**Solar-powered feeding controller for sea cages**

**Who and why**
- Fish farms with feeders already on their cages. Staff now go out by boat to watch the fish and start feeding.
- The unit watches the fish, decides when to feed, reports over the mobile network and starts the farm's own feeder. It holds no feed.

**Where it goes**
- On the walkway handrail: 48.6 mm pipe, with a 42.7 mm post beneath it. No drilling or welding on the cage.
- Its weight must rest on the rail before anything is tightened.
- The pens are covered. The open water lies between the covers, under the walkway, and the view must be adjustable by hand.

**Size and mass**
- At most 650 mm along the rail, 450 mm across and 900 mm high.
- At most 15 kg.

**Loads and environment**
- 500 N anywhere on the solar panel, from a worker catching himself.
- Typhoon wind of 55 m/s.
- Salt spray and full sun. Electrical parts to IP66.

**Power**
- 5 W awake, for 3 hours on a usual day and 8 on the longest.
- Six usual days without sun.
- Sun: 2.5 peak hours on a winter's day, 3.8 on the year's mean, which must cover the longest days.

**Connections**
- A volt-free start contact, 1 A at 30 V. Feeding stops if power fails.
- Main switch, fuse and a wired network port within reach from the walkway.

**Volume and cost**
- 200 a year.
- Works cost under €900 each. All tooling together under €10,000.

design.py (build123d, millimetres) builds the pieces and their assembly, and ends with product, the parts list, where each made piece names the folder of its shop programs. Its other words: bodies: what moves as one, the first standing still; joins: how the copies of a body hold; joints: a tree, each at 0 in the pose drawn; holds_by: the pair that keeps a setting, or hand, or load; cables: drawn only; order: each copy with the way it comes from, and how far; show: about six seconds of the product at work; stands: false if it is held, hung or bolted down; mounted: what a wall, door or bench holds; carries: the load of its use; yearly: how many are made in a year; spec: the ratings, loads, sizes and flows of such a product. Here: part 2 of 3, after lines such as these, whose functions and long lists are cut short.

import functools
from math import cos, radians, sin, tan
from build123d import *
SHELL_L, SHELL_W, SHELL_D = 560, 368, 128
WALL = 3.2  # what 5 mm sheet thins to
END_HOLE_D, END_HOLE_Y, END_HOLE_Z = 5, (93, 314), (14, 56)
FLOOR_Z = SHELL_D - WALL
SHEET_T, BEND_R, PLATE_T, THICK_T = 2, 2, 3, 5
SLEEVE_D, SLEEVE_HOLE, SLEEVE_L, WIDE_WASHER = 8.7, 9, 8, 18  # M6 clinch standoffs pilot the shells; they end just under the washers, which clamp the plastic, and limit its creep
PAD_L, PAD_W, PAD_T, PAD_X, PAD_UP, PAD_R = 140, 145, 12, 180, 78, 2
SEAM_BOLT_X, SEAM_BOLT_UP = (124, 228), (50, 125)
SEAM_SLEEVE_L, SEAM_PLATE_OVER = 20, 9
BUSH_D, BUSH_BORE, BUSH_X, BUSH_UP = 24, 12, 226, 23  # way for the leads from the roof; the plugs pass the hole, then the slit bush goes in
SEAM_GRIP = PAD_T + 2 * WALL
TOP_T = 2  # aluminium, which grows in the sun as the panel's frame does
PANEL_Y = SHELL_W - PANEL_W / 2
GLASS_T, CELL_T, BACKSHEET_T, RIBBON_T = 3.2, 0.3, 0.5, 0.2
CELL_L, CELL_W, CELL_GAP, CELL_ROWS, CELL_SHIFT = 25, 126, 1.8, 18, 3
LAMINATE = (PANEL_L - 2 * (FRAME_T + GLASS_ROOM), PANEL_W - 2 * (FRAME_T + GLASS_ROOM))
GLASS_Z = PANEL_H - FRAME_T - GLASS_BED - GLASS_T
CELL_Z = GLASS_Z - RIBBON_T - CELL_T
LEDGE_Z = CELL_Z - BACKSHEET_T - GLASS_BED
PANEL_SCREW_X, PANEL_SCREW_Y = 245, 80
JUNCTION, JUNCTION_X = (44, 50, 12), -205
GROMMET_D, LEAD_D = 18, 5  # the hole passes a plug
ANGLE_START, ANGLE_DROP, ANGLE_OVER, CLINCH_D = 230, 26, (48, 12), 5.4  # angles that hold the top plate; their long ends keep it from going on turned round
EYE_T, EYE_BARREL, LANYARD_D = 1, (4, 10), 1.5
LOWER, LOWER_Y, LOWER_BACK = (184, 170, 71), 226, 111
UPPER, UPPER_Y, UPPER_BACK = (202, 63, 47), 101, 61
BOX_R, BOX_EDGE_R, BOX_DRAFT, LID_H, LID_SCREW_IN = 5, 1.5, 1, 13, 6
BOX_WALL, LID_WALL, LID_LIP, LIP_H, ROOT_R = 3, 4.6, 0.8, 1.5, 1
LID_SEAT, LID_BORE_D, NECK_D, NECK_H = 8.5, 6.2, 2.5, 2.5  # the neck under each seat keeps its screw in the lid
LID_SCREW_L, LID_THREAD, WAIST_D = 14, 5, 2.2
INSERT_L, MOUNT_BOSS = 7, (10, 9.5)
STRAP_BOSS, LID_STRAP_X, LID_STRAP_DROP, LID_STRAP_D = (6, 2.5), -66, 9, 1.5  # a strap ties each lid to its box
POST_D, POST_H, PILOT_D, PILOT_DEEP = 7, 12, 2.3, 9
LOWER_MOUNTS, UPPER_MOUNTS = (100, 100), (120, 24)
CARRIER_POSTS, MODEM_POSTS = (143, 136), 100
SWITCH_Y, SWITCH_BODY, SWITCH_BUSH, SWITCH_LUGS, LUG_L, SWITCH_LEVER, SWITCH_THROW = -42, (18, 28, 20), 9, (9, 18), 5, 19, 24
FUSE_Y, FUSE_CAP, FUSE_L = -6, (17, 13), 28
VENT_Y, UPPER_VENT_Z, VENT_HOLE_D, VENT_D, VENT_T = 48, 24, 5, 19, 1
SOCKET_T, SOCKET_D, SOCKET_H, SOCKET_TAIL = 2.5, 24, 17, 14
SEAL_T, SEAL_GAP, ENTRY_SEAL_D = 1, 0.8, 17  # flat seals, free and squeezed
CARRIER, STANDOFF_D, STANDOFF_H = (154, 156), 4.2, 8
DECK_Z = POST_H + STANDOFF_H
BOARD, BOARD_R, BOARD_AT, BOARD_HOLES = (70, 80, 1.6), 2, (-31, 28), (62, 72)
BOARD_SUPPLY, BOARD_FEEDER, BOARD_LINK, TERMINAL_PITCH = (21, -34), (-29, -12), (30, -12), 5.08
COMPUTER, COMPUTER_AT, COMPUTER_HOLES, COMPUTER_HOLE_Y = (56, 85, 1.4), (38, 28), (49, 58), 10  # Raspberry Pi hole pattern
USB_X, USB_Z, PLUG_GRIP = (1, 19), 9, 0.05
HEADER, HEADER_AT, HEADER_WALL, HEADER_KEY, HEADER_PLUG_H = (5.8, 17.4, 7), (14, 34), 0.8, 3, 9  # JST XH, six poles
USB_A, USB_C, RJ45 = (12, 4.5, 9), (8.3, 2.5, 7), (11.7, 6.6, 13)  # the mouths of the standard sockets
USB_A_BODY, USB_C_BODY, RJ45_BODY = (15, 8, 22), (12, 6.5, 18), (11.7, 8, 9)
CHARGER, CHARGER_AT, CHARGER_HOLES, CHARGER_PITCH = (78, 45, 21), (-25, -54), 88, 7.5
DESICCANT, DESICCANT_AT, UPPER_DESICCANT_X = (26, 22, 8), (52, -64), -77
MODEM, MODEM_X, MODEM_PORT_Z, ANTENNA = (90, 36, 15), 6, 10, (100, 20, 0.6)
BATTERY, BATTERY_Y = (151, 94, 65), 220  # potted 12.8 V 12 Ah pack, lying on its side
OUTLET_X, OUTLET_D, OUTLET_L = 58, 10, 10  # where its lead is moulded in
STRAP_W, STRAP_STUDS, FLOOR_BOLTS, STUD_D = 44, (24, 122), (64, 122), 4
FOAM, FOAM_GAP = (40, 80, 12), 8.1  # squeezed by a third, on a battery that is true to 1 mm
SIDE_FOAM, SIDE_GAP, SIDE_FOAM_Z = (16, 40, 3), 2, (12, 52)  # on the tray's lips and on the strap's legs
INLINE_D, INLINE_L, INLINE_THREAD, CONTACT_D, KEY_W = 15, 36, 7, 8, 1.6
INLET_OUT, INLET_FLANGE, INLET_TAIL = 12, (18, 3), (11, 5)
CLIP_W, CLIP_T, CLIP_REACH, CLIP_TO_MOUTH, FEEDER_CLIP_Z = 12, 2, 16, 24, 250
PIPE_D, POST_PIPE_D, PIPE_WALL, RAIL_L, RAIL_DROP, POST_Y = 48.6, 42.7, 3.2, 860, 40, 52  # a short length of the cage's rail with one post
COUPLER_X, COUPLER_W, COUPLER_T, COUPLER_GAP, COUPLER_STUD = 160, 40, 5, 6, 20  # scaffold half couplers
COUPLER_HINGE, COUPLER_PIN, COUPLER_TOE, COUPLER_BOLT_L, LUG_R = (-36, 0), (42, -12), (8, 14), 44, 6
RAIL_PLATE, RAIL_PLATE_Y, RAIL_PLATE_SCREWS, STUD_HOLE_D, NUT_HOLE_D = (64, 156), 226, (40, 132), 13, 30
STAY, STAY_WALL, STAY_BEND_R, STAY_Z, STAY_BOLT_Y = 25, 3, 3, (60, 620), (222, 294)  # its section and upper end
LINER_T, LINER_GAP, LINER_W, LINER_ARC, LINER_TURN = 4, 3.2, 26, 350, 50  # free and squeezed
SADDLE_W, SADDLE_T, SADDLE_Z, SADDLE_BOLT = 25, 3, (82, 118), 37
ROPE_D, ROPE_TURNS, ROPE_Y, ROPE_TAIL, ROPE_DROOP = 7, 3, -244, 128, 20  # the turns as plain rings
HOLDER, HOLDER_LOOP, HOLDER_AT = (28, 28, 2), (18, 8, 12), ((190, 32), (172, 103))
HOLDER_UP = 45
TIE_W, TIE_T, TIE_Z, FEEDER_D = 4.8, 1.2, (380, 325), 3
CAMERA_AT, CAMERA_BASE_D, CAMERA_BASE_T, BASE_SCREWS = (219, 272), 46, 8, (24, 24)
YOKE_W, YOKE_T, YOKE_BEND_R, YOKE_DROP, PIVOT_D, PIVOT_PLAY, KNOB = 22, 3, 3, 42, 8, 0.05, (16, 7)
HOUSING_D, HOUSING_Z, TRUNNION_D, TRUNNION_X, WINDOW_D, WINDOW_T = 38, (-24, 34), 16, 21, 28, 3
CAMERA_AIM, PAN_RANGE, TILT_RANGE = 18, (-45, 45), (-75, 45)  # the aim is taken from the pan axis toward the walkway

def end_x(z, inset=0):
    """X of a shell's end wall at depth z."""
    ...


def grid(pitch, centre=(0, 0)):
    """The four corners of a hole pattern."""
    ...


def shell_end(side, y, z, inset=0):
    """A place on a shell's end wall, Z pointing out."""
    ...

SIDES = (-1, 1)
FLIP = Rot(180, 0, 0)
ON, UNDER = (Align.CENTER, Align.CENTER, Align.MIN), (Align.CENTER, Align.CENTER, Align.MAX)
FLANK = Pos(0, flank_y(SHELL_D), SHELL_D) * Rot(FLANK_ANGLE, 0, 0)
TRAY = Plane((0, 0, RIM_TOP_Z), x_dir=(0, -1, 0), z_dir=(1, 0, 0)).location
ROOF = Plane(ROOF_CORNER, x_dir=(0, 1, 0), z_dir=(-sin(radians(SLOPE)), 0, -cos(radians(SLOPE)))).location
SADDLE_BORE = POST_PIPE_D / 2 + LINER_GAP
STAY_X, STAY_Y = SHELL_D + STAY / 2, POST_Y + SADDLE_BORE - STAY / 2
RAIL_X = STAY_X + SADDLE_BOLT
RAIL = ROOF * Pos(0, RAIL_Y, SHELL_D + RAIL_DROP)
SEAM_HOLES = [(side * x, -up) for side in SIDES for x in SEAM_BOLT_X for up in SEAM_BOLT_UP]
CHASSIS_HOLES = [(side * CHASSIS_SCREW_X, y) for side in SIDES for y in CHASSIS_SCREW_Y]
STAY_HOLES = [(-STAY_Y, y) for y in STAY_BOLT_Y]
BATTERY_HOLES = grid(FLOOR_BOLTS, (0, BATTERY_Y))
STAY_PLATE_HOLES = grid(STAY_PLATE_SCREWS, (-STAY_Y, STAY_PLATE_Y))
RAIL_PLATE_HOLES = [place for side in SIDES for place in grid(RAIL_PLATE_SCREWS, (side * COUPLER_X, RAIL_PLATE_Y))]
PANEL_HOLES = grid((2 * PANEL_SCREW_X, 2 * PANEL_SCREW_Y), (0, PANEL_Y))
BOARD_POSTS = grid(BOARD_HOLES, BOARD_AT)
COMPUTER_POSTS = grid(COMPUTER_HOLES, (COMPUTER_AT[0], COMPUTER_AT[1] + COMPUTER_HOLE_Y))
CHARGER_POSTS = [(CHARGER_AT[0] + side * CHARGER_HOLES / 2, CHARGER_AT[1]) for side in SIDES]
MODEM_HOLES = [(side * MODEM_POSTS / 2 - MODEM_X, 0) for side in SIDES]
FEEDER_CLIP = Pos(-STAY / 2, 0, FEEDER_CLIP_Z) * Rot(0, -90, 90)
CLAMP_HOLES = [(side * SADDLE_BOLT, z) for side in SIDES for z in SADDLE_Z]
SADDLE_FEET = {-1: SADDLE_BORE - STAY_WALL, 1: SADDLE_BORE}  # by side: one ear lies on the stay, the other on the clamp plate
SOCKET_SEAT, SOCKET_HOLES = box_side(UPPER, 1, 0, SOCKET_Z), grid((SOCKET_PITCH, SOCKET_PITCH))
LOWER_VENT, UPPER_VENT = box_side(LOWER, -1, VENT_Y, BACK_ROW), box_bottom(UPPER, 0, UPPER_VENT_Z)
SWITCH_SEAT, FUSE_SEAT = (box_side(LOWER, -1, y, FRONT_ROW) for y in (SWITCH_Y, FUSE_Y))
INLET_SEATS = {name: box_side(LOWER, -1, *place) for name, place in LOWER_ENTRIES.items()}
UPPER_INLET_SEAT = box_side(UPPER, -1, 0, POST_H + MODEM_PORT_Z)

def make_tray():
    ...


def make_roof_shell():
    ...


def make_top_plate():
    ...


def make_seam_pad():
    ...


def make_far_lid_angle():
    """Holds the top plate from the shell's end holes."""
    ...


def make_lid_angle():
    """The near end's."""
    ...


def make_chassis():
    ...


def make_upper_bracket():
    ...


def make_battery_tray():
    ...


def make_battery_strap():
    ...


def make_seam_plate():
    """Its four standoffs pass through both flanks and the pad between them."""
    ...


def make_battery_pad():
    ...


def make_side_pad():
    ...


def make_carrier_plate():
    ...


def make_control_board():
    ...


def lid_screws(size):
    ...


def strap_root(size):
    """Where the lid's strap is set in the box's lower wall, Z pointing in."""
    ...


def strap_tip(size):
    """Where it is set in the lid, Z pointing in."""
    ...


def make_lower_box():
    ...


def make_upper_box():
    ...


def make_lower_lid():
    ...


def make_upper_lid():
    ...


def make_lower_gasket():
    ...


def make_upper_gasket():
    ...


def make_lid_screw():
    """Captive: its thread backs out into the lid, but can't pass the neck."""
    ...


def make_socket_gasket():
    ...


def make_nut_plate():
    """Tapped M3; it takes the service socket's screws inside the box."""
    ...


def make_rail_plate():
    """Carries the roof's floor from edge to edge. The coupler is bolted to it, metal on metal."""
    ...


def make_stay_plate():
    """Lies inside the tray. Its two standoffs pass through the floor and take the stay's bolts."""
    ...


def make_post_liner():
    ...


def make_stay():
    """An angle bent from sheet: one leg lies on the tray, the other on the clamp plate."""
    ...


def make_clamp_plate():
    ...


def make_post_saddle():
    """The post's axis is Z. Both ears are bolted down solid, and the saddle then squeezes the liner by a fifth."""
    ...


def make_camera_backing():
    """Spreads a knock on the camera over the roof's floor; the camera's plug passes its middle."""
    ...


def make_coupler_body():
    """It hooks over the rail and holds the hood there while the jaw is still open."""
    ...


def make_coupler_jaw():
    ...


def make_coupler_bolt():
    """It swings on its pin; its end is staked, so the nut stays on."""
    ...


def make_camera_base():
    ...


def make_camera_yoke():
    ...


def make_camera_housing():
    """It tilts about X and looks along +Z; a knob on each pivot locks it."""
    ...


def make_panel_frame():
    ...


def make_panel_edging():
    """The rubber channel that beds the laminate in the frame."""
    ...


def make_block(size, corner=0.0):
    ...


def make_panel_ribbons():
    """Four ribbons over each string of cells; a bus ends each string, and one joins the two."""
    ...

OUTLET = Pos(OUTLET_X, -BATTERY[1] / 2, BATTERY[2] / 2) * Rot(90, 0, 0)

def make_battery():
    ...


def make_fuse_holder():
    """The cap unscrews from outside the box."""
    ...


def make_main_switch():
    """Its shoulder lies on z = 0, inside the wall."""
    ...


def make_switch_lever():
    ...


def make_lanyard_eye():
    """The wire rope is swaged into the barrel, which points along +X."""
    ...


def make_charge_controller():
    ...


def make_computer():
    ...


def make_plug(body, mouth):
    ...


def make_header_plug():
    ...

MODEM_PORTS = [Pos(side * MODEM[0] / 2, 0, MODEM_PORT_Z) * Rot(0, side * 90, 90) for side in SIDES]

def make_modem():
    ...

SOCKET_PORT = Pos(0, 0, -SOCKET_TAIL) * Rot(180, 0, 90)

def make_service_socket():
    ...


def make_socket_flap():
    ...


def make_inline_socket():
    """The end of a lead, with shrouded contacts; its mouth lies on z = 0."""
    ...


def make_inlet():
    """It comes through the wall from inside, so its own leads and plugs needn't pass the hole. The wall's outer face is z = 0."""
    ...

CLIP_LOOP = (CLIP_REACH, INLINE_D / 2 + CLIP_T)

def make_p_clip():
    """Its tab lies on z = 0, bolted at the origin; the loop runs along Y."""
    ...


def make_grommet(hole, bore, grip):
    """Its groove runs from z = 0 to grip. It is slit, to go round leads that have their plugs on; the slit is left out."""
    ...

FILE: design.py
def make_cable_holder():
    """Leads pass through the loop along Y."""
    width, length, height = HOLDER_LOOP
    with BuildPart() as part:
        with BuildSketch():
            RectangleRounded(HOLDER[0], HOLDER[1], 1.5)
        extrude(amount=HOLDER[2])
        with BuildSketch(Plane.XZ):
            with Locations((0, HOLDER[2] + height / 2)):
                RectangleRounded(width + 3, height + 3, 4.5)
                RectangleRounded(width, height, 3, mode=Mode.SUBTRACT)
        extrude(amount=length / 2, both=True)
    return part.part


def make_cable_tie():
    """Drawn tight round the stay and the feeder lead on its back."""
    half, toe = STAY / 2, STAY / 2 - STAY_WALL
    with BuildSketch() as held:
        Polygon((-half, -half), (-toe, -half), (half, toe), (half, half), (0, half + FEEDER_D + 0.1), (-half, half), align=None)
        fillet(held.vertices().sort_by_distance((-half, half))[0], STAY_BEND_R + STAY_WALL)
    with BuildPart() as part:
        with BuildSketch():
            offset(held.sketch, TIE_T)
            with Locations((STAY_WALL, -STAY_WALL)):
                Rectangle(7, 6, rotation=45)
            add(held.sketch, mode=Mode.SUBTRACT)
        extrude(amount=TIE_W / 2, both=True)
    return part.part


def make_lashing():
    """Wound about Z; the loose end leaves toward +X."""
    radius = (PIPE_D + ROPE_D) / 2
    with BuildPart() as part:
        with Locations(*[(0, 0, turn * (ROPE_D - 0.6)) for turn in range(ROPE_TURNS)]):
            Torus(radius, ROPE_D / 2)
        with Locations(Pos(radius + 2, 0, ROPE_D) * Rot(0, 90, 0)):
            Cylinder(ROPE_D * 0.8, ROPE_D + 3, align=ON)  # knot
            Cylinder(ROPE_D / 2, ROPE_TAIL, align=ON)
    return part.part


def make_handrail():
    """The cage's own rail and post, on which the unit sits; the post stands on z = 0."""
    height = RAIL.position.Z
    with BuildPart() as part:
        for wall, mode in ((0, Mode.ADD), (PIPE_WALL, Mode.SUBTRACT)):
            with Locations(Pos(0, 0, height) * Rot(90, 0, 0)):
                Cylinder(PIPE_D / 2 - wall, RAIL_L, mode=mode)
            with Locations((0, POST_Y)):
                Cylinder(POST_PIPE_D / 2 - wall, height, align=ON, mode=mode)
    return part.part


# ---- Standard parts

HEADS = {("button", 4): (7.6, 2.2), ("button", 6): (10.5, 3.3), ("hex", 6): (10, 4), ("pan", 2.5): (5, 2.1), ("pan", 2.9): (5.5, 2.4), ("pan", 3): (5.6, 2.4)}
NUTS = {"lock M4": (4, 7, 3.2, 1.8), "panel M12": (12, 16, 3, 0)}  # thread, across flats, height, collar
FLANGE_NUTS = {4: (7, 5.5, 10), 6: (10, 7.5, 13), 12: (17, 12, 24)}  # across flats, height, flange
WASHER_T, SMALL_WASHER, SEMS_WASHER, SEALING_WASHER = {4: 1, 6: 1.6}, 9, 12, (3.2, 7, 0.5)


@functools.cache
def make_screw(kind, d, length):
    head_d, head_h = HEADS[kind, d]
    with BuildPart() as part:
        Cylinder(head_d / 2, head_h, align=ON)
        fillet(part.edges().sort_by(Axis.Z)[-1], head_h * {"button": 0.8, "pan": 0.5}[kind])
        Cylinder(d / 2, length, align=UNDER)
        with BuildSketch(Plane.XY.offset(head_h)):
            if kind != "pan":
                RegularPolygon(d / 3, 6, major_radius=False)
            else:
                Rectangle(d, d / 5)
                Rectangle(d / 5, d)
        extrude(amount=-head_h * 0.6, mode=Mode.SUBTRACT)
    return part.part


@functools.cache
def make_sems(kind, d, length, washer):
    """A screw with a captive conical spring washer, which bears on z = 0. The washer is drawn flat and as one with the screw."""
    with BuildPart() as part:
        Cylinder(washer / 2, WASHER_T[d], align=ON)
        with Locations((0, 0, WASHER_T[d])):
            if kind == "hex":
                Cylinder(d / 2, length, align=UNDER)
            else:
                add(make_screw(kind, d, length))
        if kind == "hex":
            with BuildSketch(Plane.XY.offset(WASHER_T[d])):
                RegularPolygon(HEADS[kind, d][0] / 2, 6, major_radius=False)
            extrude(amount=HEADS[kind, d][1])
    return part.part


@functools.cache
def make_flange_nut(d):
    flats, height, flange = FLANGE_NUTS[d]
    with BuildPart() as part:
        with BuildSketch():
            RegularPolygon(flats / 2, 6, major_radius=False)
        extrude(amount=height)
        Cylinder(flange / 2, d / 5, align=ON)
        Hole(d / 2)
    return part.part


@functools.cache
def make_nut(kind):
    d, flats, height, collar = NUTS[kind]
    with BuildPart() as part:
        with BuildSketch():
            RegularPolygon(flats / 2, 6, major_radius=False)
        extrude(amount=height)
        if collar:
            Cylinder(flats * 0.45, height + collar, align=ON)
        Hole(d / 2)
    return part.part


@functools.cache
def make_ring(bore, outside, height, start=0):
    """Washers, standoffs, and with no bore, studs and discs."""
    with BuildPart() as part:
        with BuildSketch(Plane.XY.offset(start)):
            Circle(outside / 2)
            if bore:
                Circle(bore / 2, mode=Mode.SUBTRACT)
        extrude(amount=height)
    return part.part


def make_clinch_nut():
    with BuildPart() as part:
        Cylinder(7.9 / 2, 2, align=ON)
        Cylinder(CLINCH_D / 2, 0.9, align=UNDER)
        Hole(4 / 2)
    return part.part


# ---- Places

def up(place, distance):
    return place * Pos(0, 0, distance)


def under_seat(place):
    """The place of a flat seal that is squeezed under this seat."""
    return up(place, -(SEAL_GAP + SEAL_T) / 2)


def behind(place, grip):
    """The far face of a stack, Z pointing out."""
    return up(place, -grip) * FLIP


SEAM = TRAY * FLANK
LOWER_BOX = TRAY * Pos(0, LOWER_Y, LOWER_BACK) * FLIP
UPPER_BOX = TRAY * Pos(0, UPPER_Y, UPPER_BACK) * FLIP
BOXES = ((LOWER_BOX, LOWER, LOWER_MOUNTS), (UPPER_BOX, UPPER, UPPER_MOUNTS))
SOCKET = up(UPPER_BOX * SOCKET_SEAT, SEAL_GAP)
PANEL = ROOF * Pos(0, PANEL_Y, -TOP_T) * FLIP
BATTERY_TRAY = ROOF * Pos(0, BATTERY_Y, FLOOR_Z) * Rot(0, 180, 0)
BATTERY_SEAT = up(BATTERY_TRAY, SHEET_T)
CAMERA_MOUNT = ROOF * Pos(*CAMERA_AT, SHELL_D)
YOKE = up(CAMERA_MOUNT, CAMERA_BASE_T)
CAMERA = up(YOKE, YOKE_DROP) * Rot(CAMERA_AIM, 0, 0)
POST, STAY_PLACE = Pos(RAIL_X, POST_Y), Pos(STAY_X, STAY_Y) * Rot(0, 0, -90)
CLAMP_PLATE = POST * Pos(0, SADDLE_BORE + THICK_T) * Rot(90, 0, 0)
CLIP = STAY_PLACE * FEEDER_CLIP
FEEDER_SOCKET = CLIP * Pos(CLIP_LOOP[0], CLIP_TO_MOUTH, CLIP_LOOP[1]) * Rot(-90, 0, 0)
BOARD_SEAT = LOWER_BOX * Pos(*BOARD_AT, DECK_Z)
COMPUTER_SEAT = LOWER_BOX * Pos(*COMPUTER_AT, DECK_Z)
CHARGER_SEAT = LOWER_BOX * Pos(*CHARGER_AT, DECK_Z)
MODEM_SEAT = UPPER_BOX * Pos(-MODEM_X, 0, POST_H)
ANTENNA_SEAT = up(UPPER_BOX, UPPER[2] + LID_H - BOX_WALL - ANTENNA[2])
SWITCH, FUSE = up(LOWER_BOX * SWITCH_SEAT, -BOX_WALL - SEAL_GAP), up(LOWER_BOX * FUSE_SEAT, SEAL_GAP)
LEVER = up(SWITCH, SWITCH_BUSH) * Rot(-SWITCH_THROW / 2, 0, 0)  # on

EAR_BOLTS = [(side * SEAM_BOLT_X[0], -SEAM_BOLT_UP[0]) for side in SIDES]  # these two also carry the upper bracket
SEAM_HEADS = [SEAM * Pos(x, y, -WALL - (SHEET_T if (x, y) in EAR_BOLTS else 0)) * FLIP for x, y in sorted(SEAM_HOLES, key=lambda hole: hole in EAR_BOLTS)]
SEAM_PLATES = [SEAM * Pos(side * sum(SEAM_BOLT_X) / 2, -sum(SEAM_BOLT_UP) / 2, PAD_T + WALL) for side in SIDES]
SEAM_SLEEVES = [SEAM * Pos(x, y, PAD_T + WALL + SHEET_T) * FLIP for x, y in SEAM_HOLES]
CHASSIS_SEATS = [TRAY * Pos(x, y, FLOOR_Z - SHEET_T) * FLIP for x, y in CHASSIS_HOLES]
STAY_SEATS = [TRAY * Pos(x, y, SHELL_D + STAY_WALL) for x, y in STAY_HOLES]
STAY_PLATE_SEATS = [TRAY * Pos(x, y, SHELL_D) for x, y in STAY_PLATE_HOLES]
FLOOR_SEATS = [ROOF * Pos(x, y, SHELL_D) for x, y in BATTERY_HOLES]
FLOOR_SLEEVES = [*[ROOF * Pos(x, y, SHELL_D + THICK_T) * FLIP for x, y in RAIL_PLATE_HOLES], *[TRAY * Pos(x, y, FLOOR_Z - THICK_T) for x, y in STAY_HOLES]]
ROOF_EYE_AT = [(side * (COUPLER_X - RAIL_PLATE_SCREWS[0] / 2), RAIL_PLATE_Y - RAIL_PLATE_SCREWS[1] / 2) for side in SIDES]
TOP_EYE_AT = [(side * PANEL_SCREW_X, PANEL_Y - PANEL_SCREW_Y) for side in SIDES]
ROOF_EYES = [ROOF * Pos(x, y, FLOOR_Z) * FLIP * Rot(0, 0, -90) for x, y in ROOF_EYE_AT]
TOP_EYES = [ROOF * Pos(x, y, SHEET_T) * Rot(0, 0, 90) for x, y in TOP_EYE_AT]
RAIL_PLATE_SEATS = [ROOF * Pos(x, y, FLOOR_Z - (EYE_T if (x, y) in ROOF_EYE_AT else 0)) * FLIP for x, y in RAIL_PLATE_HOLES]
PANEL_SEATS = [ROOF * Pos(x, y, SHEET_T + (EYE_T if (x, y) in TOP_EYE_AT else 0)) for x, y in PANEL_HOLES]
COUPLERS = [RAIL * Pos(side * COUPLER_X, 0) for side in SIDES]
SIDE_PADS = [BATTERY_SEAT * Rot(0, 0, 90 * k) * Pos(side * (BATTERY[k] / 2 + SIDE_GAP), 0, SIDE_FOAM_Z[k]) * Rot(0, -side * 90, 0) for k in (0, 1) for side in SIDES]
STUDS = [BATTERY_TRAY * Pos(x, y) for x, y in grid(STRAP_STUDS)]
BASE_SEATS = [behind(CAMERA_MOUNT * Pos(x, y), WALL + PLATE_T) for x, y in grid(BASE_SCREWS)]
LID_SEATS = [ROOF * shell_end(side, y, END_HOLE_Z[0]) for side in SIDES for y in END_HOLE_Y]
CLINCH_NUTS = [behind(place, WALL + sheet) for places, sheet in ((LID_SEATS, SHEET_T), (FLOOR_SEATS, SHEET_T), (STAY_PLATE_SEATS, THICK_T)) for place in places]
SADDLE_SEATS = [POST * Pos(side * SADDLE_BOLT, foot - SADDLE_T, z) * Rot(90, 0, 0) for side, foot in SADDLE_FEET.items() for z in SADDLE_Z]
BOX_MOUNTS = [box * Pos(x, y) * FLIP for box, size, mounts in BOXES for x, y in grid(mounts)]
BOX_CORNERS = [box * Pos(x, y, size[2]) for box, size, mounts in BOXES for x, y in lid_screws(size)]
ENTRY = {name: LOWER_BOX * place for name, place in INLET_SEATS.items()} | {"upper": UPPER_BOX * UPPER_INLET_SEAT}
PLUGS = {name: up(place, INLET_OUT - INLINE_THREAD) * FLIP for name, place in ENTRY.items()}
FROM_INSIDE = [*ENTRY.values(), LOWER_BOX * SWITCH_SEAT]  # these have their seal inside the wall and their nut outside
SOCKET_SCREWS = [SOCKET * Pos(x, y, SOCKET_T) for x, y in SOCKET_HOLES]
USB_PLUGS = [COMPUTER_SEAT * Pos(x, -COMPUTER[1] / 2, USB_Z) * Rot(90, 0, 0) for x in USB_X]
MODEM_PLUG, PATCH_PLUGS = MODEM_SEAT * MODEM_PORTS[0], [MODEM_SEAT * MODEM_PORTS[1], SOCKET * SOCKET_PORT]
HEADER_PLUG = COMPUTER_SEAT * Pos(*HEADER_AT, COMPUTER[2] + HEADER_WALL)
DESICCANTS = [LOWER_BOX * Pos(*DESICCANT_AT, POST_H + SHEET_T), UPPER_BOX * Pos(UPPER_DESICCANT_X, 0, BOX_WALL) * Rot(0, 0, 90)]
HOLDERS = [*[TRAY * shell_end(-1, y, z, WALL) * FLIP for y, z in HOLDER_AT], ROOF * FLANK * Pos(0, -HOLDER_UP, -WALL) * FLIP * Rot(0, 0, 90)]
TIES = [Pos(STAY_X, STAY_Y, z) for z in TIE_Z]
CELLS = [PANEL * Pos((row - (CELL_ROWS - 1) / 2) * (CELL_L + CELL_GAP), CELL_SHIFT + side * (CELL_W + CELL_GAP) / 2, CELL_Z) for side in SIDES for row in range(CELL_ROWS)]

if __name__ == "__main__":
    pad, seam_plate, rail_plate, post_saddle, liner = make_seam_pad(), make_seam_plate(), make_rail_plate(), make_post_saddle(), make_post_liner()
    coupler_body, coupler_jaw, coupler_bolt, eye = make_coupler_body(), make_coupler_jaw(), make_coupler_bolt(), make_lanyard_eye()
    cell, desiccant, holder, clinch_nut = make_block((CELL_L, CELL_W, CELL_T)), make_block(DESICCANT, 3), make_cable_holder(), make_clinch_nut()
    usb_plug, patch_plug, inlet, inline_socket = make_plug(USB_A_BODY, USB_A), make_plug(RJ45_BODY, RJ45), make_inlet(), make_inline_socket()
    cable_tie, side_pad, lid_screw, entry_seal = make_cable_tie(), make_side_pad(), make_lid_screw(), make_ring(12, ENTRY_SEAL_D, SEAL_T)
    shell_m6, shell_m4 = make_sems("button", 6, 12, WIDE_WASHER), make_sems("button", 4, 12, SEMS_WASHER)
    assembly = Compound(children=[
        TRAY * make_tray(),  # Tray-1
        ROOF * make_roof_shell(),  # Roof shell-1
        SEAM * Pos(PAD_X, -PAD_UP) * pad,  # Seam pad-1
        SEAM * Pos(-PAD_X, -PAD_UP, PAD_T) * Rot(0, 180, 0) * pad,  # Seam pad-2
        *[place * seam_plate for place in SEAM_PLATES],  # Seam plate
        *[place * make_ring(6, SLEEVE_D, SEAM_SLEEVE_L) for place in SEAM_SLEEVES],  # Seam standoff
        *[place * shell_m6 for place in SEAM_HEADS],  # Seam bolt
        SEAM * Pos(-BUSH_X, -BUSH_UP, -WALL) * make_grommet(BUSH_D, BUSH_BORE, SEAM_GRIP),  # Seam bush-1
        up(ROOF, -TOP_T) * make_top_plate(),  # Top plate-1
        ROOF * make_lid_angle(),  # Lid angle-1
        ROOF * make_far_lid_angle(),  # Far lid angle-1
        *[place * clinch_nut for place in CLINCH_NUTS],  # Clinch nut
        *[place * make_sems("button", 4, 10, SMALL_WASHER) for place in LID_SEATS],  # Top plate screw
        *[place * eye for place in (*ROOF_EYES, *TOP_EYES)],  # Lanyard eye
        PANEL * make_panel_frame(),  # Panel frame-1
        up(PANEL, LEDGE_Z) * make_panel_edging(),  # Panel edging-1
        up(PANEL, CELL_Z - BACKSHEET_T) * make_block((*LAMINATE, BACKSHEET_T)),  # Panel backsheet-1
        *[place * cell for place in CELLS],  # Panel cell
        PANEL * Pos(0, CELL_SHIFT, CELL_Z + CELL_T) * make_panel_ribbons(),  # Panel ribbons-1
        up(PANEL, GLASS_Z) * make_block((*LAMINATE, GLASS_T)),  # Panel glass-1
        PANEL * Pos(JUNCTION_X, 0, CELL_Z - BACKSHEET_T - JUNCTION[2]) * make_block(JUNCTION, 4),  # Panel junction box-1
        *[place * make_screw("button", 6, 12) for place in PANEL_SEATS],  # Panel screw
        ROOF * Pos(JUNCTION_X, PANEL_Y, -TOP_T) * make_grommet(GROMMET_D, LEAD_D, TOP_T),  # Panel grommet-1
        TRAY * make_chassis(),  # Chassis-1
        *[place * make_screw("button", 4, 12) for place in CHASSIS_SEATS],  # Chassis bolt
        *[behind(place, SHEET_T + WALL) * make_flange_nut(4) for place in CHASSIS_SEATS],  # Chassis nut
        TRAY * make_upper_bracket(),  # Upper bracket-1
        LOWER_BOX * make_lower_box(),  # Lower box-1
        up(LOWER_BOX, LOWER[2]) * make_lower_lid(),  # Lower lid-1
        up(LOWER_BOX, LOWER[2]) * make_lower_gasket(),  # Lower gasket-1
        UPPER_BOX * make_upper_box(),  # Upper box-1
        up(UPPER_BOX, UPPER[2]) * make_upper_lid(),  # Upper lid-1
        up(UPPER_BOX, UPPER[2]) * make_upper_gasket(),  # Upper gasket-1
        *[up(place, LID_SEAT) * lid_screw for place in BOX_CORNERS],  # Lid screw
        *[up(place, SHEET_T) * make_screw("button", 4, 8) for place in BOX_MOUNTS],  # Box screw
        *[place * make_ring(0, VENT_D, VENT_T) for place in (LOWER_BOX * LOWER_VENT, UPPER_BOX * UPPER_VENT)],  # Vent
        *[place * desiccant for place in DESICCANTS],  # Desiccant
        *[place * inlet for place in ENTRY.values()],  # Inlet
        *[place * inline_socket for place in PLUGS.values()],  # Lead plug
        SWITCH * make_main_switch(),  # Main switch-1
        LEVER * make_switch_lever(),  # Switch lever-1
        FUSE * make_fuse_holder(),  # Fuse holder-1
        *[under_seat(place) * entry_seal for place in (*[up(place, -BOX_WALL) for place in FROM_INSIDE], FUSE)],  # Entry seal
        *[place * make_nut("panel M12") for place in (*FROM_INSIDE, behind(FUSE, SEAL_GAP + BOX_WALL))],  # Panel nut
        SOCKET * make_service_socket(),  # Service socket-1
        SOCKET * make_socket_flap(),  # Socket flap-1
        *[place * make_ring(*SEALING_WASHER) for place in SOCKET_SCREWS],  # Sealing washer
        *[up(place, SEALING_WASHER[2]) * make_screw("pan", 3, 10) for place in SOCKET_SCREWS],  # Socket screw
        under_seat(SOCKET) * make_socket_gasket(),  # Socket gasket-1
        behind(SOCKET, SEAL_GAP + BOX_WALL) * make_nut_plate(),  # Nut plate-1
        up(LOWER_BOX, POST_H) * make_carrier_plate(),  # Carrier plate-1
        *[LOWER_BOX * Pos(x, y, POST_H + SHEET_T) * make_screw("pan", 2.9, 9.5) for x, y in grid(CARRIER_POSTS)],  # Carrier screw
        *[LOWER_BOX * Pos(x, y, POST_H) * make_ring(3, STANDOFF_D, STANDOFF_H) for x, y in (*BOARD_POSTS, *CHARGER_POSTS)],  # Standoff
        *[LOWER_BOX * Pos(x, y, POST_H) * make_ring(2.5, STANDOFF_D, STANDOFF_H) for x, y in COMPUTER_POSTS],  # Computer standoff
        BOARD_SEAT * make_control_board(),  # Control board-1
        *[LOWER_BOX * Pos(x, y, DECK_Z + BOARD[2]) * make_screw("pan", 3, 6) for x, y in BOARD_POSTS],  # Board screw
        CHARGER_SEAT * make_charge_controller(),  # Charge controller-1
        *[LOWER_BOX * Pos(x, y, DECK_Z + SHEET_T) * make_screw("pan", 3, 6) for x, y in CHARGER_POSTS],  # Board screw
        COMPUTER_SEAT * make_computer(),  # Computer-1
        *[LOWER_BOX * Pos(x, y, DECK_Z + COMPUTER[2]) * make_screw("pan", 2.5, 6) for x, y in COMPUTER_POSTS],  # Computer screw
        *[place * usb_plug for place in USB_PLUGS],  # USB plug
        HEADER_PLUG * make_header_plug(),  # Header plug-1
        MODEM_SEAT * make_modem(),  # Modem-1
        *[UPPER_BOX * Pos(x, y, POST_H + SHEET_T) * make_screw("pan", 2.9, 9.5) for x, y in MODEM_HOLES],  # Modem screw
        MODEM_PLUG * make_plug(USB_C_BODY, USB_C),  # Modem plug-1
        *[place * patch_plug for place in PATCH_PLUGS],  # Patch plug
        ANTENNA_SEAT * make_block(ANTENNA),  # Antenna-1
        BATTERY_TRAY * make_battery_tray(),  # Battery tray-1
        *[place * make_ring(0, STUD_D, 10) for place in STUDS],  # Strap stud
        *[up(place, 2 * SHEET_T) * make_nut("lock M4") for place in STUDS],  # Strap nut
        BATTERY_SEAT * make_battery(),  # Battery-1
        BATTERY_SEAT * Rot(0, 0, 90) * make_battery_strap(),  # Battery strap-1
        up(BATTERY_SEAT, BATTERY[2] + FOAM_GAP - FOAM[2]) * make_battery_pad(),  # Battery pad-1
        *[place * side_pad for place in SIDE_PADS],  # Side pad
        *[place * shell_m4 for place in FLOOR_SEATS],  # Floor bolt
        CAMERA_MOUNT * make_camera_base(),  # Camera base-1
        YOKE * make_camera_yoke(),  # Camera yoke-1
        CAMERA * make_camera_housing(),  # Camera housing-1
        up(CAMERA, HOUSING_Z[1] - WINDOW_T) * make_ring(0, WINDOW_D, WINDOW_T),  # Camera window-1
        up(CAMERA_MOUNT, -WALL - PLATE_T) * make_camera_backing(),  # Camera backing-1
        *[place * make_screw("button", 4, 12) for place in BASE_SEATS],  # Base screw
        *[place * holder for place in HOLDERS],  # Cable holder
        *[ROOF * Pos(side * COUPLER_X, 0, SHELL_D) * rail_plate for side in SIDES],  # Rail plate
        *[place * make_ring(6, SLEEVE_D, SLEEVE_L) for place in FLOOR_SLEEVES],  # Floor standoff
        *[place * shell_m6 for place in RAIL_PLATE_SEATS],  # Rail plate screw
        *[place * coupler_body for place in COUPLERS],  # Coupler body
        *[place * coupler_jaw for place in COUPLERS],  # Coupler jaw
        *[place * Pos(0, *COUPLER_PIN) * coupler_bolt for place in COUPLERS],  # Coupler bolt
        *[place * Pos(0, COUPLER_PIN[0], COUPLER_TOE[1]) * make_flange_nut(12) for place in COUPLERS],  # Coupler nut
        *[behind(place, RAIL_DROP) * make_flange_nut(12) for place in COUPLERS],  # Stud nut
        TRAY * Pos(-STAY_Y, 0, FLOOR_Z - THICK_T) * make_stay_plate(),  # Stay plate-1
        *[place * shell_m4 for place in STAY_PLATE_SEATS],  # Stay plate screw
        STAY_PLACE * make_stay(),  # Stay-1
        *[place * make_sems("hex", 6, 12, SEMS_WASHER) for place in STAY_SEATS],  # Stay bolt
        *[place * cable_tie for place in TIES],  # Cable tie
        CLAMP_PLATE * make_clamp_plate(),  # Clamp plate-1
        *[up(POST, z) * Rot(0, 0, LINER_TURN) * liner for z in SADDLE_Z],  # Post liner
        *[up(POST, z) * post_saddle for z in SADDLE_Z],  # Post saddle
        *[place * make_sems("hex", 6, 25, SEMS_WASHER) for place in SADDLE_SEATS],  # Saddle bolt
        *[CLAMP_PLATE * Pos(x, y) * FLIP * make_flange_nut(6) for x, y in CLAMP_HOLES],  # Saddle nut
        CLIP * make_p_clip(),  # P-clip-1
        FEEDER_SOCKET * inline_socket,  # Feeder socket-1
        up(CLIP, CLIP_T) * make_screw("button", 4, 12),  # Clip bolt-1
        behind(CLIP, STAY_WALL) * make_nut("lock M4"),  # Clip nut-1
        Pos(RAIL_X, ROPE_Y, RAIL.position.Z) * Rot(-90, 0, 0) * Rot(0, 0, ROPE_DROOP) * make_lashing(),  # Lashing-1
        Pos(RAIL_X, 0) * make_handrail(),  # Handrail-1
    ])


# ---- Wiring

def at(place, x=0, y=0, z=0):
    return (place * Pos(x, y, z)).position


def path(place, *points):
    return [at(place, *point) for point in points]


def stations(points, ways):
    return [["hood", list(point), list(way.normalized())] for point, way in zip(points, ways)]

def lead(d, finish, corners):
    """A lead that runs straight from corner to corner and rounds each with four diameters, a thin one with 8 mm."""
    points, ways = [corners[0]], [corners[1] - corners[0]]
    for a, b, c in zip(corners, corners[1:], corners[2:]):
        into, out = b - a, c - b
        cut = min(max(4 * d, 8) * tan(radians(into.get_angle(out)) / 2), (b - points[-1]).length - 0.5, out.length * (0.95 if c is corners[-1] else 0.5))
        points += [b - into.normalized() * cut, b + out.normalized() * cut] if cut > 1 else [b]
        ways += [into, out] if cut > 1 else [out]
    return {"d": d, "finish": finish, "through": stations([*points, corners[-1]], [*ways, corners[-1] - corners[-2]])}


def loose_lead(d, finish, points):
    """A lead that lies in free loops through its points."""
    steps = [(b - a).normalized() for a, b in zip(points, points[1:])]
    return {"d": d, "finish": finish, "through": stations(points, [steps[0], *[a + b for a, b in zip(steps, steps[1:])], steps[-1]])}


def through_bush(dx, dy):
    """From the roof into the tray."""
    return path(SEAM, (dx - BUSH_X, dy - BUSH_UP, SEAM_GRIP + 22), (dx - BUSH_X, dy - BUSH_UP, -26))


def to_plug(name, straight=22):
    return path(PLUGS[name], (0, 0, -INLINE_L - straight), (0, 0, -INLINE_L))


def from_inlet(name, straight, core=0):
    """Inside the box, from an inlet's potted tail."""
    tail = BOX_WALL + SEAL_GAP + INLET_FLANGE[1] + INLET_TAIL[1]
    return path(ENTRY[name], (2 * core, 0, -tail), (2 * core, 0, -tail - straight))


def to_lug(pole, side):
    lug = SWITCH * Pos(pole * SWITCH_LUGS[0] / 2, side * SWITCH_LUGS[1] / 2, -SWITCH_BODY[2] - LUG_L)
    return path(lug, (0, 0, -9), (0, 0, 0))


def on_far_wall(*points):
    """Places in the tray by Y, Z and the distance from the far end wall."""
    return [at(TRAY, off - end_x(z, WALL), y, z) for y, z, off in points]


def charger_terminal(k, y=0, z=0):
    return at(CHARGER_SEAT, (k - 2.5) * CHARGER_PITCH, CHARGER[1] / 2 + y, 8 + z)


def to_charger(k, above=22):
    return [charger_terminal(k, 12, above), charger_terminal(k, 12), charger_terminal(k)]


def supply_terminal(side, back=0):
    return at(BOARD_SEAT, BOARD_SUPPLY[0] + side * TERMINAL_PITCH / 2, BOARD_SUPPLY[1] - back, TERMINAL_Z)


def feeder_terminal(side, back=0):
    return at(BOARD_SEAT, BOARD_FEEDER[0] - back, BOARD_FEEDER[1] + side * TERMINAL_PITCH / 2, TERMINAL_Z)


def from_eye(eye):
    diameter, length = EYE_BARREL
    return [at(eye, WIDE_WASHER / 2 + 1 + length + out, 0, (diameter + EYE_T) / 2) for out in (0, 30)]


RED, BLACK, GREY_LEAD, JACKET = "red plastic", "black plastic", "grey plastic", "black rubber"
CORE_WIRE, THIN_WIRE, FLAT_LEAD, MODEM_LEAD_D, TERMINAL_Z = 1.8, 1.2, 1.5, 3, BOARD[2] + 3.5

# Supply and signals:
#   18 V, 0.85 A   panel -> lead, plug and inlet -> main switch, first pole -> charge controller PV + and -; 22 V open
#   12.8 V, 3 A    battery with its own protection and 5 A fuse -> lead, plug and inlet -> 3 A fuse -> main switch, second pole -> charge controller BAT + and -
#   12.8 V, 1 A    charge controller LOAD + and - -> control board J1
#   3.3 V, 5 mA    control board U2 -> wake timer and watchdog U3 with its battery voltage input, clock and thermometer U4 with its coin cell
#   5 V, 1.5 A     at the peak; control board U1, switched by the timer -> J3 -> six-core lead with the serial line -> computer's keyed header
#   5 V, 0.25 A    computer USB 1 -> inlet, plug and lead -> camera
#   5 V, 0.5 A     computer USB 2 -> inlet, lead with two plugs, inlet -> modem -> antenna; the modem's Ethernet port -> service socket
#   dry contact    control board K1, normally open -> J2 -> inlet, plug and lead -> socket on the stay: 1 A at 30 V for the start input of a feeder with its own supply
# There is no motor. The main switch is the stop: the contact opens when it is off, when the power fails or when the watchdog trips.
# Switching on wakes the computer, the modem and the service socket for a quarter of an hour.
# Energy: awake the unit draws 5 W, asleep 1.5 Wh a day. A usual day of 3 h takes 16.5 Wh, the longest of 8 h takes 41.5 Wh.
#   A peak sun hour stores 15 W x 0.9 for salt x 0.95 for tracking x 0.95 for charging = 12.2 Wh: 30 Wh on a winter's day, 46 Wh on the year's mean.
#   The battery gives 138 Wh: eight usual days without sun, or three of the longest. Under 12.8 V the timer leaves the computer off and feeds by the clock.
cables = [
    lead(LEAD_D, JACKET, [  # panel to the lower box, with a loop that stays slack when the top hangs on its lanyards
        at(PANEL, JUNCTION_X, 0, CELL_Z - BACKSHEET_T - JUNCTION[2]), *path(ROOF, (JUNCTION_X, PANEL_Y, 45), (-150, 185, 50), (-175, 125, 54), (-238, 160, 58)),
        *path(ROOF, (-228, 290, 70), (-165, 290, 80), (-175, 190, 92), (-130, 128, 86)),
        *path(HOLDERS[2], (4, 45, 7), (4, -45, 7)), at(ROOF, 140, 132, 82), *through_bush(2.8, 1.6),
        *path(TRAY, (-210, 192, 115), (-184, 272, 112)), *to_plug("panel", 30),
    ]),
    lead(LEAD_D, JACKET, [  # battery to the lower box, moulded in at both ends
        *path(BATTERY_SEAT * OUTLET, (0, 0, OUTLET_L), (0, 0, OUTLET_L + 36)), *path(HOLDERS[2], (-4, 32, 7), (-4, -45, 7)), at(ROOF, 130, 140, 96), at(ROOF, 205, 158, 100), *through_bush(-2.8, 1.6),
        *path(TRAY, (-230, 196, 106), (-196, 240, 96)), *to_plug("battery", 28),
    ]),
    lead(LEAD_D, JACKET, [  # the camera's own lead
        *path(CAMERA_MOUNT, (0, 0, -OUTLET_L), (0, 0, -OUTLET_L - 42)), at(ROOF, 234, 170, 62), *through_bush(0, -3.2),
        *path(TRAY, (-224, 176, 92), (-192, 220, 76)), *to_plug("camera", 26),
    ]),
    lead(LEAD_D, JACKET, [*to_plug("upper")[::-1], *to_plug("modem")]),  # from box to box
    lead(LEAD_D, JACKET, [  # the camera's inlet to the computer
        *from_inlet("camera", 30), *path(LOWER_BOX, (-15, 30, 69), (39, -10, 69), (39, -58, 69)), *path(USB_PLUGS[0], (0, 0, 44), (0, 0, USB_A_BODY[2])),
    ]),
    lead(LEAD_D, JACKET, [  # the modem's inlet to the computer
        *from_inlet("modem", 30), *path(LOWER_BOX, (-10, 58, 72), (57, 20, 72), (57, -58, 72)), *path(USB_PLUGS[1], (0, 0, 44), (0, 0, USB_A_BODY[2])),
    ]),
    lead(MODEM_LEAD_D, JACKET, [  # the upper inlet to the modem, in one loop that lets its plug be drawn
        from_inlet("upper", 0)[0], *path(UPPER_BOX, (-68.5, 4, 22), (-68.5, 3, 42), (-88.5, -3, 42), (-88.5, -4, 22)), at(MODEM_PLUG, z=USB_C_BODY[2]),
    ]),
    lead(FLAT_LEAD, GREY_LEAD, [  # flat patch lead from the modem to the service socket, in one loop
        at(PATCH_PLUGS[0], z=RJ45_BODY[2]), *path(PATCH_PLUGS[0], (0, 0, 14), (-7, 0, 34), (-7, 26, 34), (6, 26, 12), (6, 1, 12)), *path(PATCH_PLUGS[1], (0, 0, 14), (0, 0, RJ45_BODY[2])),
    ]),
    lead(THIN_WIRE, BLACK, [  # antenna, with a loop that lets the lid be laid aside
        *path(MODEM_SEAT, (30, 10, MODEM[2]), (30, 10, 26), (-38, 16, 27), (-38, -16, 28), (18, -16, 30), (18, 2, 32), (0, 0, 33)), at(ANTENNA_SEAT, -MODEM_X),
    ]),
    lead(CORE_WIRE, RED, [*from_inlet("panel", 9, 1), *path(LOWER_BOX, (-70, -22, 38), (-54, -22, 46)), *to_lug(-1, 1)]),  # panel plus to the switch
    lead(CORE_WIRE, RED, [*to_lug(-1, -1)[::-1], *to_charger(0)]),
    lead(CORE_WIRE, BLACK, [*from_inlet("panel", 11, -1), *path(LOWER_BOX, (-68, -26, 26), (-52, -26, 38)), *to_charger(1, 12)]),  # panel minus
    lead(CORE_WIRE, RED, [*from_inlet("battery", 9, 1), at(LOWER_BOX, -62, -14, 44), *path(FUSE, (0, 0, -FUSE_L - 12), (0, 0, -FUSE_L))]),  # battery plus to the fuse
    lead(CORE_WIRE, RED, [*path(FUSE, (0, -12 / 2, 6 - FUSE_L), (0, -14, 6 - FUSE_L)), at(LOWER_BOX, -54, -22, 58), *to_lug(1, 1)]),  # fuse to the switch
    lead(CORE_WIRE, RED, [*to_lug(1, -1)[::-1], *to_charger(2, 28)]),
    lead(CORE_WIRE, BLACK, [*from_inlet("battery", 10, -1), *path(LOWER_BOX, (-58, -15, 34), (-30, -14, 44)), *to_charger(3, 14)]),  # battery minus
    *[  # charge controller to the control board
        lead(CORE_WIRE, finish, [charger_terminal(k), charger_terminal(k, 7), supply_terminal(side, 9), supply_terminal(side)])
        for k, side, finish in ((4, -1, RED), (5, 1, BLACK))
    ],
    lead(3.6, GREY_LEAD, [*path(BOARD_SEAT, (*BOARD_LINK, TERMINAL_Z), (*BOARD_LINK, 34)), *path(HEADER_PLUG, (0, 0, 30), (0, 0, HEADER_PLUG_H))]),  # control board to the computer; its keyed plug in J3 is left out
    *[  # relay contact to the feeder's inlet
        lead(THIN_WIRE, finish, [*from_inlet("feeder", 4, side), feeder_terminal(side, 7), feeder_terminal(side)])
        for side, finish in ((-1, RED), (1, BLACK))
    ],
    loose_lead(FEEDER_D, JACKET, [  # feeder lead: its spare length hangs in three loops, then it drops over the rim and runs down the stay
        *to_plug("feeder", 6)[::-1], *path(TRAY, (-154, 206, 91), (-172, 186, 114), (-205, 160, 119), (-236, 149, 115)),
        *on_far_wall((145, 97, 7), (146, 76, 8), (153, 57, 9), (168, 41, 9), (182, 37, 10), (198, 37, 10), (222, 37, 8)),
        *on_far_wall((253, 39, 7), (291, 51, 7), (309, 74, 7), (297, 87, 7), (269, 78, 6), (242, 58, 5), (216, 39, 4)),
        *on_far_wall((198, 29, 5), (182, 27, 5), (154, 25, 6), (121, 30, 6), (110, 51, 6), (128, 66, 12), (148, 58, 14)),
        *on_far_wall((166, 37, 13), (182, 31, 11), (198, 31, 11), (218, 43, 13), (223, 62, 12), (213, 85, 9), (193, 100, 7)),
        *on_far_wall((180, 101, 7), (164, 99, 7), (147, 84, 12), (137, 64, 5), (143, 44, 4), (163, 35, 4), (182, 34, 5), (198, 34, 5), (222, 32, 5), (261, 28, 6), (315, 18, 9)),
        *path(TRAY, (-234, 344, 0), (-214, 362, -5), (-196, 375, 3), (-172, 368, 34), (-128, 345, 110), (-94, 385, 138)),
        *[at(tie, 0, (STAY + FEEDER_D) / 2 + off, z) for tie, off, z in ((TIES[0], 3, 28), (TIES[0], 0, 6), (TIES[0], 0, -6), (TIES[1], 0.2, 10), (TIES[1], 0.2, -5))],
        *path(FEEDER_SOCKET, (0, 0, -INLINE_L - 16), (0, 0, -INLINE_L - 4), (0, 0, -INLINE_L)),
    ]),
    *[  # two wire lanyards, shorter than the panel's loop, hold the top when it is lifted off
        lead(LANYARD_D, "stainless steel", [*from_eye(top), *path(ROOF, (side * 232, 300, 22), (side * 110, 310, 30), (side * 105, 250, 100)), *from_eye(roof)[::-1]])
        for side, top, roof in zip(SIDES, TOP_EYES, ROOF_EYES)
    ],
    *[  # the lids' straps; the upper is shorter than the antenna's lead
        lead(LID_STRAP_D, GREY_LEAD, [
            *path(box * strap_root(size), (0, 0, STRAP_BOSS[1]), (0, 0, 16)), *path(up(box, size[2]), (LID_STRAP_X - 14, 22 - size[1] / 2, -2), (LID_STRAP_X - 14, 12, 0)),
            *path(up(box, size[2]) * strap_tip(size), (0, 0, 10), (0, 0, STRAP_BOSS[1])),
        ]) for box, size, _ in BOXES
    ],
]


# ---- Order of assembly

def copies(name, first, last=None):
    return [f"{name}-{k}" for k in range(first, (last or first) + 1)]


def way(place):
    return [round(value, 6) for value in at(place, z=1) - place.position]


def put(names, place, travel):
    """These copies come in down the Z axis of place."""
    return {"put": [names] if isinstance(names, str) else names, "from": way(place), "travel": travel}


def group(name, steps, place, travel):
    return [{"group": name, "steps": steps}, put(f"@{name}", place, travel)]


PANEL_PARTS = ["Panel frame-1", "Panel edging-1", "Panel backsheet-1", *copies("Panel cell", 1, len(CELLS)), "Panel ribbons-1", "Panel glass-1", "Panel junction box-1"]
CAMERA_PARTS = ["Camera base-1", "Camera yoke-1", "Camera housing-1", "Camera window-1"]
OPEN_TRAY, OPEN_ROOF, FAR_WALL, NEAR_END = TRAY * FLIP, ROOF * FLIP, ENTRY["panel"], Rot(90, 0, 0)

carrier_steps = [
    {"put": ["Carrier plate-1"]},
    put([*copies("Standoff", 1, 6), *copies("Computer standoff", 1, 4)], TRAY, 10),
    put(["Control board-1", "Charge controller-1", "Computer-1", "Desiccant-1"], LOWER_BOX, 20),
    put([*copies("Board screw", 1, 6), *copies("Computer screw", 1, 4), "Header plug-1"], LOWER_BOX, 25),
]
lower_steps = [
    {"put": ["Lower box-1"]},
    put("Vent-1", FAR_WALL, 5), put(copies("Entry seal", 1, 5), FAR_WALL * FLIP, 5), put(copies("Inlet", 1, 5), FAR_WALL * FLIP, 20), put(copies("Panel nut", 1, 5), FAR_WALL, 15),
    put("Chassis-1", TRAY, 20), put(copies("Box screw", 1, 4), TRAY, 25),
    *group("carrier", carrier_steps, LOWER_BOX, 75), put(copies("Carrier screw", 1, 4), LOWER_BOX, 70),
    put("Entry seal-7", FAR_WALL * FLIP, 5), put(["Main switch-1", "Switch lever-1"], FAR_WALL * FLIP, 32), put("Panel nut-7", FAR_WALL, 30),
    put("Entry seal-8", FAR_WALL, 5), put("Fuse holder-1", FAR_WALL, 35), put("Panel nut-8", FAR_WALL * FLIP, 30),
    put(copies("USB plug", 1, 2), USB_PLUGS[0], 12),
]
upper_steps = [
    {"put": ["Upper box-1"]},
    put("Vent-2", UPPER_BOX * UPPER_VENT, 5), put("Entry seal-6", FAR_WALL * FLIP, 5), put("Inlet-6", FAR_WALL * FLIP, 20), put("Panel nut-6", FAR_WALL, 15),
    put("Socket gasket-1", SOCKET, 10), put(["Service socket-1", "Socket flap-1"], SOCKET, 20),
    put("Nut plate-1", SOCKET * FLIP, 15), put(copies("Sealing washer", 1, 4), SOCKET, 30), put(copies("Socket screw", 1, 4), SOCKET, 30),
    put("Upper bracket-1", TRAY, 20), put(copies("Box screw", 5, 8), TRAY, 60),
    put(["Modem-1", "Desiccant-2"], UPPER_BOX, 50), put(copies("Modem screw", 1, 2), UPPER_BOX, 45),
    put("Modem plug-1", MODEM_PLUG, 10), *[put(f"Patch plug-{k}", place, 15) for k, place in enumerate(PATCH_PLUGS, 1)],
]
top_steps = [
    {"put": ["Top plate-1"]},
    put(PANEL_PARTS, OPEN_ROOF, 20), put("Panel grommet-1", ROOF, 10),
    *group("near angle", [{"put": ["Lid angle-1"]}, put(copies("Clinch nut", 1, 2), LID_SEATS[0] * FLIP, 10)], ROOF, 10),
    *group("far angle", [{"put": ["Far lid angle-1"]}, put(copies("Clinch nut", 3, 4), LID_SEATS[2] * FLIP, 10)], ROOF, 10),
    put(copies("Lanyard eye", 3, 4), ROOF, 35), put(copies("Panel screw", 1, 4), ROOF, 35),
]
pad_steps = [put(f"Side pad-{k}", place, 10) for k, place in enumerate(SIDE_PADS, 1)]
tray_steps = [
    {"put": ["Tray-1"]},
    *group("stay plate", [{"put": ["Stay plate-1"]}, put([*copies("Floor standoff", 9, 10), *copies("Clinch nut", 9, 12)], OPEN_TRAY, 12)], OPEN_TRAY, 130),
    put(copies("Stay plate screw", 1, 4), TRAY, 20),
]


def coupler_steps(k):
    return group(f"coupler {k}", [
        {"put": [f"Rail plate-{k}"]}, put(copies("Floor standoff", 4 * k - 3, 4 * k), ROOF, 12),
        put([f"Coupler {name}-{k}" for name in ("body", "jaw", "bolt", "nut")], ROOF, 25), put(f"Stud nut-{k}", OPEN_ROOF, 20),
    ], ROOF, 20)


def seam_plate_steps(k):
    return group(f"seam plate {k}", [{"put": [f"Seam plate-{k}"]}, put(copies("Seam standoff", 4 * k - 3, 4 * k), SEAM, 25)], SEAM, 30)


# Torques: M4 1.5 N m on metal, and 0.5 N m over the running torque where head, washer or nut bears on plastic; M6 6 N m on metal, and 3 N m over the running torque through a shell; M12 35 N m.
order = [  # the hood is closed and tested in the works
    {"put": ["Roof shell-1"]},
    *coupler_steps(1), *coupler_steps(2), put(copies("Lanyard eye", 1, 2), OPEN_ROOF, 20), put(copies("Rail plate screw", 1, 8), OPEN_ROOF, 20),
    put(CAMERA_PARTS, ROOF, 20), put("Camera backing-1", OPEN_ROOF, 20), put(copies("Base screw", 1, 4), OPEN_ROOF, 20),
    *group("battery tray", [{"put": ["Battery tray-1"]}, put(copies("Strap stud", 1, 4), ROOF, 12), put(copies("Clinch nut", 5, 8), OPEN_ROOF, 10), *pad_steps[:2]], OPEN_ROOF, 130),
    put(copies("Floor bolt", 1, 4), ROOF, 20),
    *seam_plate_steps(1), *seam_plate_steps(2), put(copies("Seam pad", 1, 2), SEAM * FLIP, 20), *group("tray", tray_steps, SEAM * FLIP, 40), put(copies("Seam bolt", 1, 6), SEAM * FLIP, 20),
    *group("upper box", upper_steps, SEAM * FLIP, 140), put(copies("Seam bolt", 7, 8), SEAM * FLIP, 20),
    *group("lower box", lower_steps, OPEN_TRAY, 130), put(copies("Chassis bolt", 1, 4), OPEN_TRAY, 20), put(copies("Chassis nut", 1, 4), TRAY, 10),
    put(["Lower lid-1", "Lower gasket-1", *copies("Lid screw", 1, 4)], OPEN_TRAY, 50),
    *group("upper lid", [{"put": ["Upper lid-1", "Upper gasket-1", *copies("Lid screw", 5, 8)]}, put("Antenna-1", TRAY, 20)], OPEN_TRAY, 30),
    *[put(f"Cable holder-{k}", place, 20) for k, place in enumerate(HOLDERS, 1)],
    put("Battery-1", OPEN_ROOF, 130), *group("strap", [{"put": ["Battery strap-1"]}, put("Battery pad-1", ROOF, 80), *pad_steps[2:]], OPEN_ROOF, 130), put(copies("Strap nut", 1, 4), OPEN_ROOF, 15),
    *group("top", top_steps, OPEN_ROOF, 40), put("Seam bush-1", SEAM * FLIP, 30), *[put(copies("Top plate screw", k, k + 1), LID_SEATS[k], 30) for k in (1, 3)],
    {"put": copies("Lead plug", 1, 6), "path": [[30 * value for value in way(FAR_WALL)], [-110, 0, 0]]},
    # on the quay
    put("Stay-1", TRAY, 20), put(copies("Stay bolt", 1, 2), TRAY, 20),
    *group("feeder socket", [{"put": ["P-clip-1"]}, put("Feeder socket-1", FEEDER_SOCKET, 35)], CLIP, 20),  # a P-clip is opened and closed round its socket
    put("Clip bolt-1", CLIP, 20), put("Clip nut-1", CLIP * FLIP, 12), {"put": copies("Cable tie", 1, 2), "in_place": "tied"},
    # on the cage, where the rail stands still and the hood is hung on it; the rail passes between the camera and the jaws, which swing open by 50 degrees
    {"put": ["Handrail-1"], "path": [[3, 0, -20], [35, 0, -62], [0, 0, -25], [250, 0, 0]], "aside": {f"Coupler {name}-{k}": [0, 0, -180] for name in ("jaw", "bolt", "nut") for k in (1, 2)}},
    {"put": copies("Post liner", 1, 2), "in_place": "wound"}, put("Clamp plate-1", NEAR_END * FLIP, 20), put(copies("Post saddle", 1, 2), NEAR_END, 60),
    put(copies("Saddle bolt", 1, 4), NEAR_END, 30), put(copies("Saddle nut", 1, 4), NEAR_END * FLIP, 15),
    {"put": ["Lashing-1"], "in_place": "tied"},
]


def made(folder, material, finish):
    return {"folder": folder, "material": material, "finish": finish}


def unit(name, finish, material, grams, **more):
    return {"bought": name, "finish": finish, "material": material, "grams": grams, **more}


def fastener(name):
    """Screws that go into tapped holes or inserts come with a nylon locking patch"""
    return {"bought": name, "finish": "stainless steel", "material": "stainless steel 316"}


def thread(male, d, pitch, start, end, x=0, y=0):
    return {"male": male, "d": d, "pitch": pitch, "from": [x, y, start], "to": [x, y, end]}


def sems(name, d, pitch, length, grams, finish="stainless steel", material="stainless steel 316"):
    return unit(f"{name} M{d}x{length} with captive conical spring washer", finish, material, grams, threads=[thread(True, d, pitch, 0, WASHER_T[d] - length)])


def flange_nut(name, d, pitch, grams, finish, material):
    return unit(name, finish, material, grams, threads=[thread(False, d, pitch, 0, FLANGE_NUTS[d][1])])


def stock_box(size, mounts, grams):
    lid = [thread(False, 3, 0.5, size[2], size[2] - INSERT_L, x, y) for x, y in lid_screws(size)]
    back = [thread(False, 4, 0.7, 0, INSERT_L, x, y) for x, y in grid(mounts)]
    return unit("stock IP67 box {} x {} x {} with threaded inserts, drilled to order".format(*size), GREY, "PC", grams, threads=[*lid, *back])


WHITE, GREY, SHEET_METAL, STAINLESS = "#f1f1ee plastic", "#a9aaac plastic", "aluminium 5052-H32", "stainless steel 316"
STEEL, GALVANISED = "mild steel S235", "zinc steel"  # all that is clamped to the cage's pipes is hot-dip galvanised, as they are
UNIT_GRAMS, RAIL_GRAMS = 11000, 5000
SOLAR_PANEL, FLAP_SOCKET = "solar panel 15 W 18 V, 36 cells, 530 x 285 x 23", "IP67 RJ45 flange socket with sprung flap"
BOX_LID, HALF_COUPLER = "lid of a stock IP67 box, with poured gasket, strap and captive screws", "scaffold half coupler, pipe clamp 48.6 with M12 stud, hot-dip galvanised"
MARINE_CAMERA = "marine USB camera 5 MP 5 V 1 W IP68, filled with dry gas, on its pan and tilt bracket"
TOGGLE = "sealed toggle switch, two poles, 30 V 10 A IP67"
INLINE_SOCKET_THREAD = [thread(False, 12, 1, 0, -INLINE_THREAD - 1)]

product = {
    "name": "Solar fish-feeding controller",
    "yearly": 200,
    "pieces": {
        "Tray": made("tray", "ASA", WHITE),
        "Roof shell": made("roof_shell", "ASA", WHITE),
        "Top plate": made("top_plate", SHEET_METAL, "#f1f1ee paint"),
        "Seam pad": made("seam_pad", "ASA", "#c6bd98 plastic"),
        "Seam plate": made("seam_plate", SHEET_METAL, "aluminium"),
        "Lid angle": made("lid_angle", SHEET_METAL, "aluminium"),
        "Far lid angle": made("far_lid_angle", SHEET_METAL, "aluminium"),
        "Chassis": made("chassis", SHEET_METAL, "#e4e5e4 paint"),
        "Upper bracket": made("upper_bracket", SHEET_METAL, "#b9babc paint"),
        "Socket gasket": made("socket_gasket", "rubber EPDM", "black rubber"),
        "Nut plate": made("nut_plate", STAINLESS, "stainless steel"),
        "Carrier plate": made("carrier_plate", SHEET_METAL, "aluminium"),
        "Control board": made("control_board", "FR4", "green"),
        "Battery tray": made("battery_tray", SHEET_METAL, "aluminium"),
        "Battery strap": made("battery_strap", SHEET_METAL, "aluminium"),
        "Battery pad": made("battery_pad", "foam", "black foam"),
        "Side pad": made("side_pad", "foam", "black foam"),
        "Camera backing": made("camera_backing", SHEET_METAL, "aluminium"),
        "Rail plate": made("rail_plate", SHEET_METAL, "aluminium"),
        "Stay plate": made("stay_plate", SHEET_METAL, "aluminium"),
        "Stay": made("stay", "steel S420MC", "black paint"),
        "Clamp plate": made("clamp_plate", STEEL, "black paint"),
        "Post saddle": made("post_saddle", STEEL, GALVANISED),
        "Post liner": made("post_liner", "rubber EPDM", "black rubber"),
        "Lower box": stock_box(LOWER, LOWER_MOUNTS, 305),
        "Upper box": stock_box(UPPER, UPPER_MOUNTS, 145),
        "Lower lid": unit(BOX_LID, GREY, "PC", 145),
        "Upper lid": unit(BOX_LID, GREY, "PC", 70),
        "Lower gasket": unit(BOX_LID, "dark grey foam", "foam", 2),
        "Upper gasket": unit(BOX_LID, "dark grey foam", "foam", 1.5),
        "Lid screw": unit(BOX_LID, "stainless steel", STAINLESS, 1, threads=[thread(True, 3, 0.5, LID_THREAD - LID_SCREW_L, -LID_SCREW_L)]),
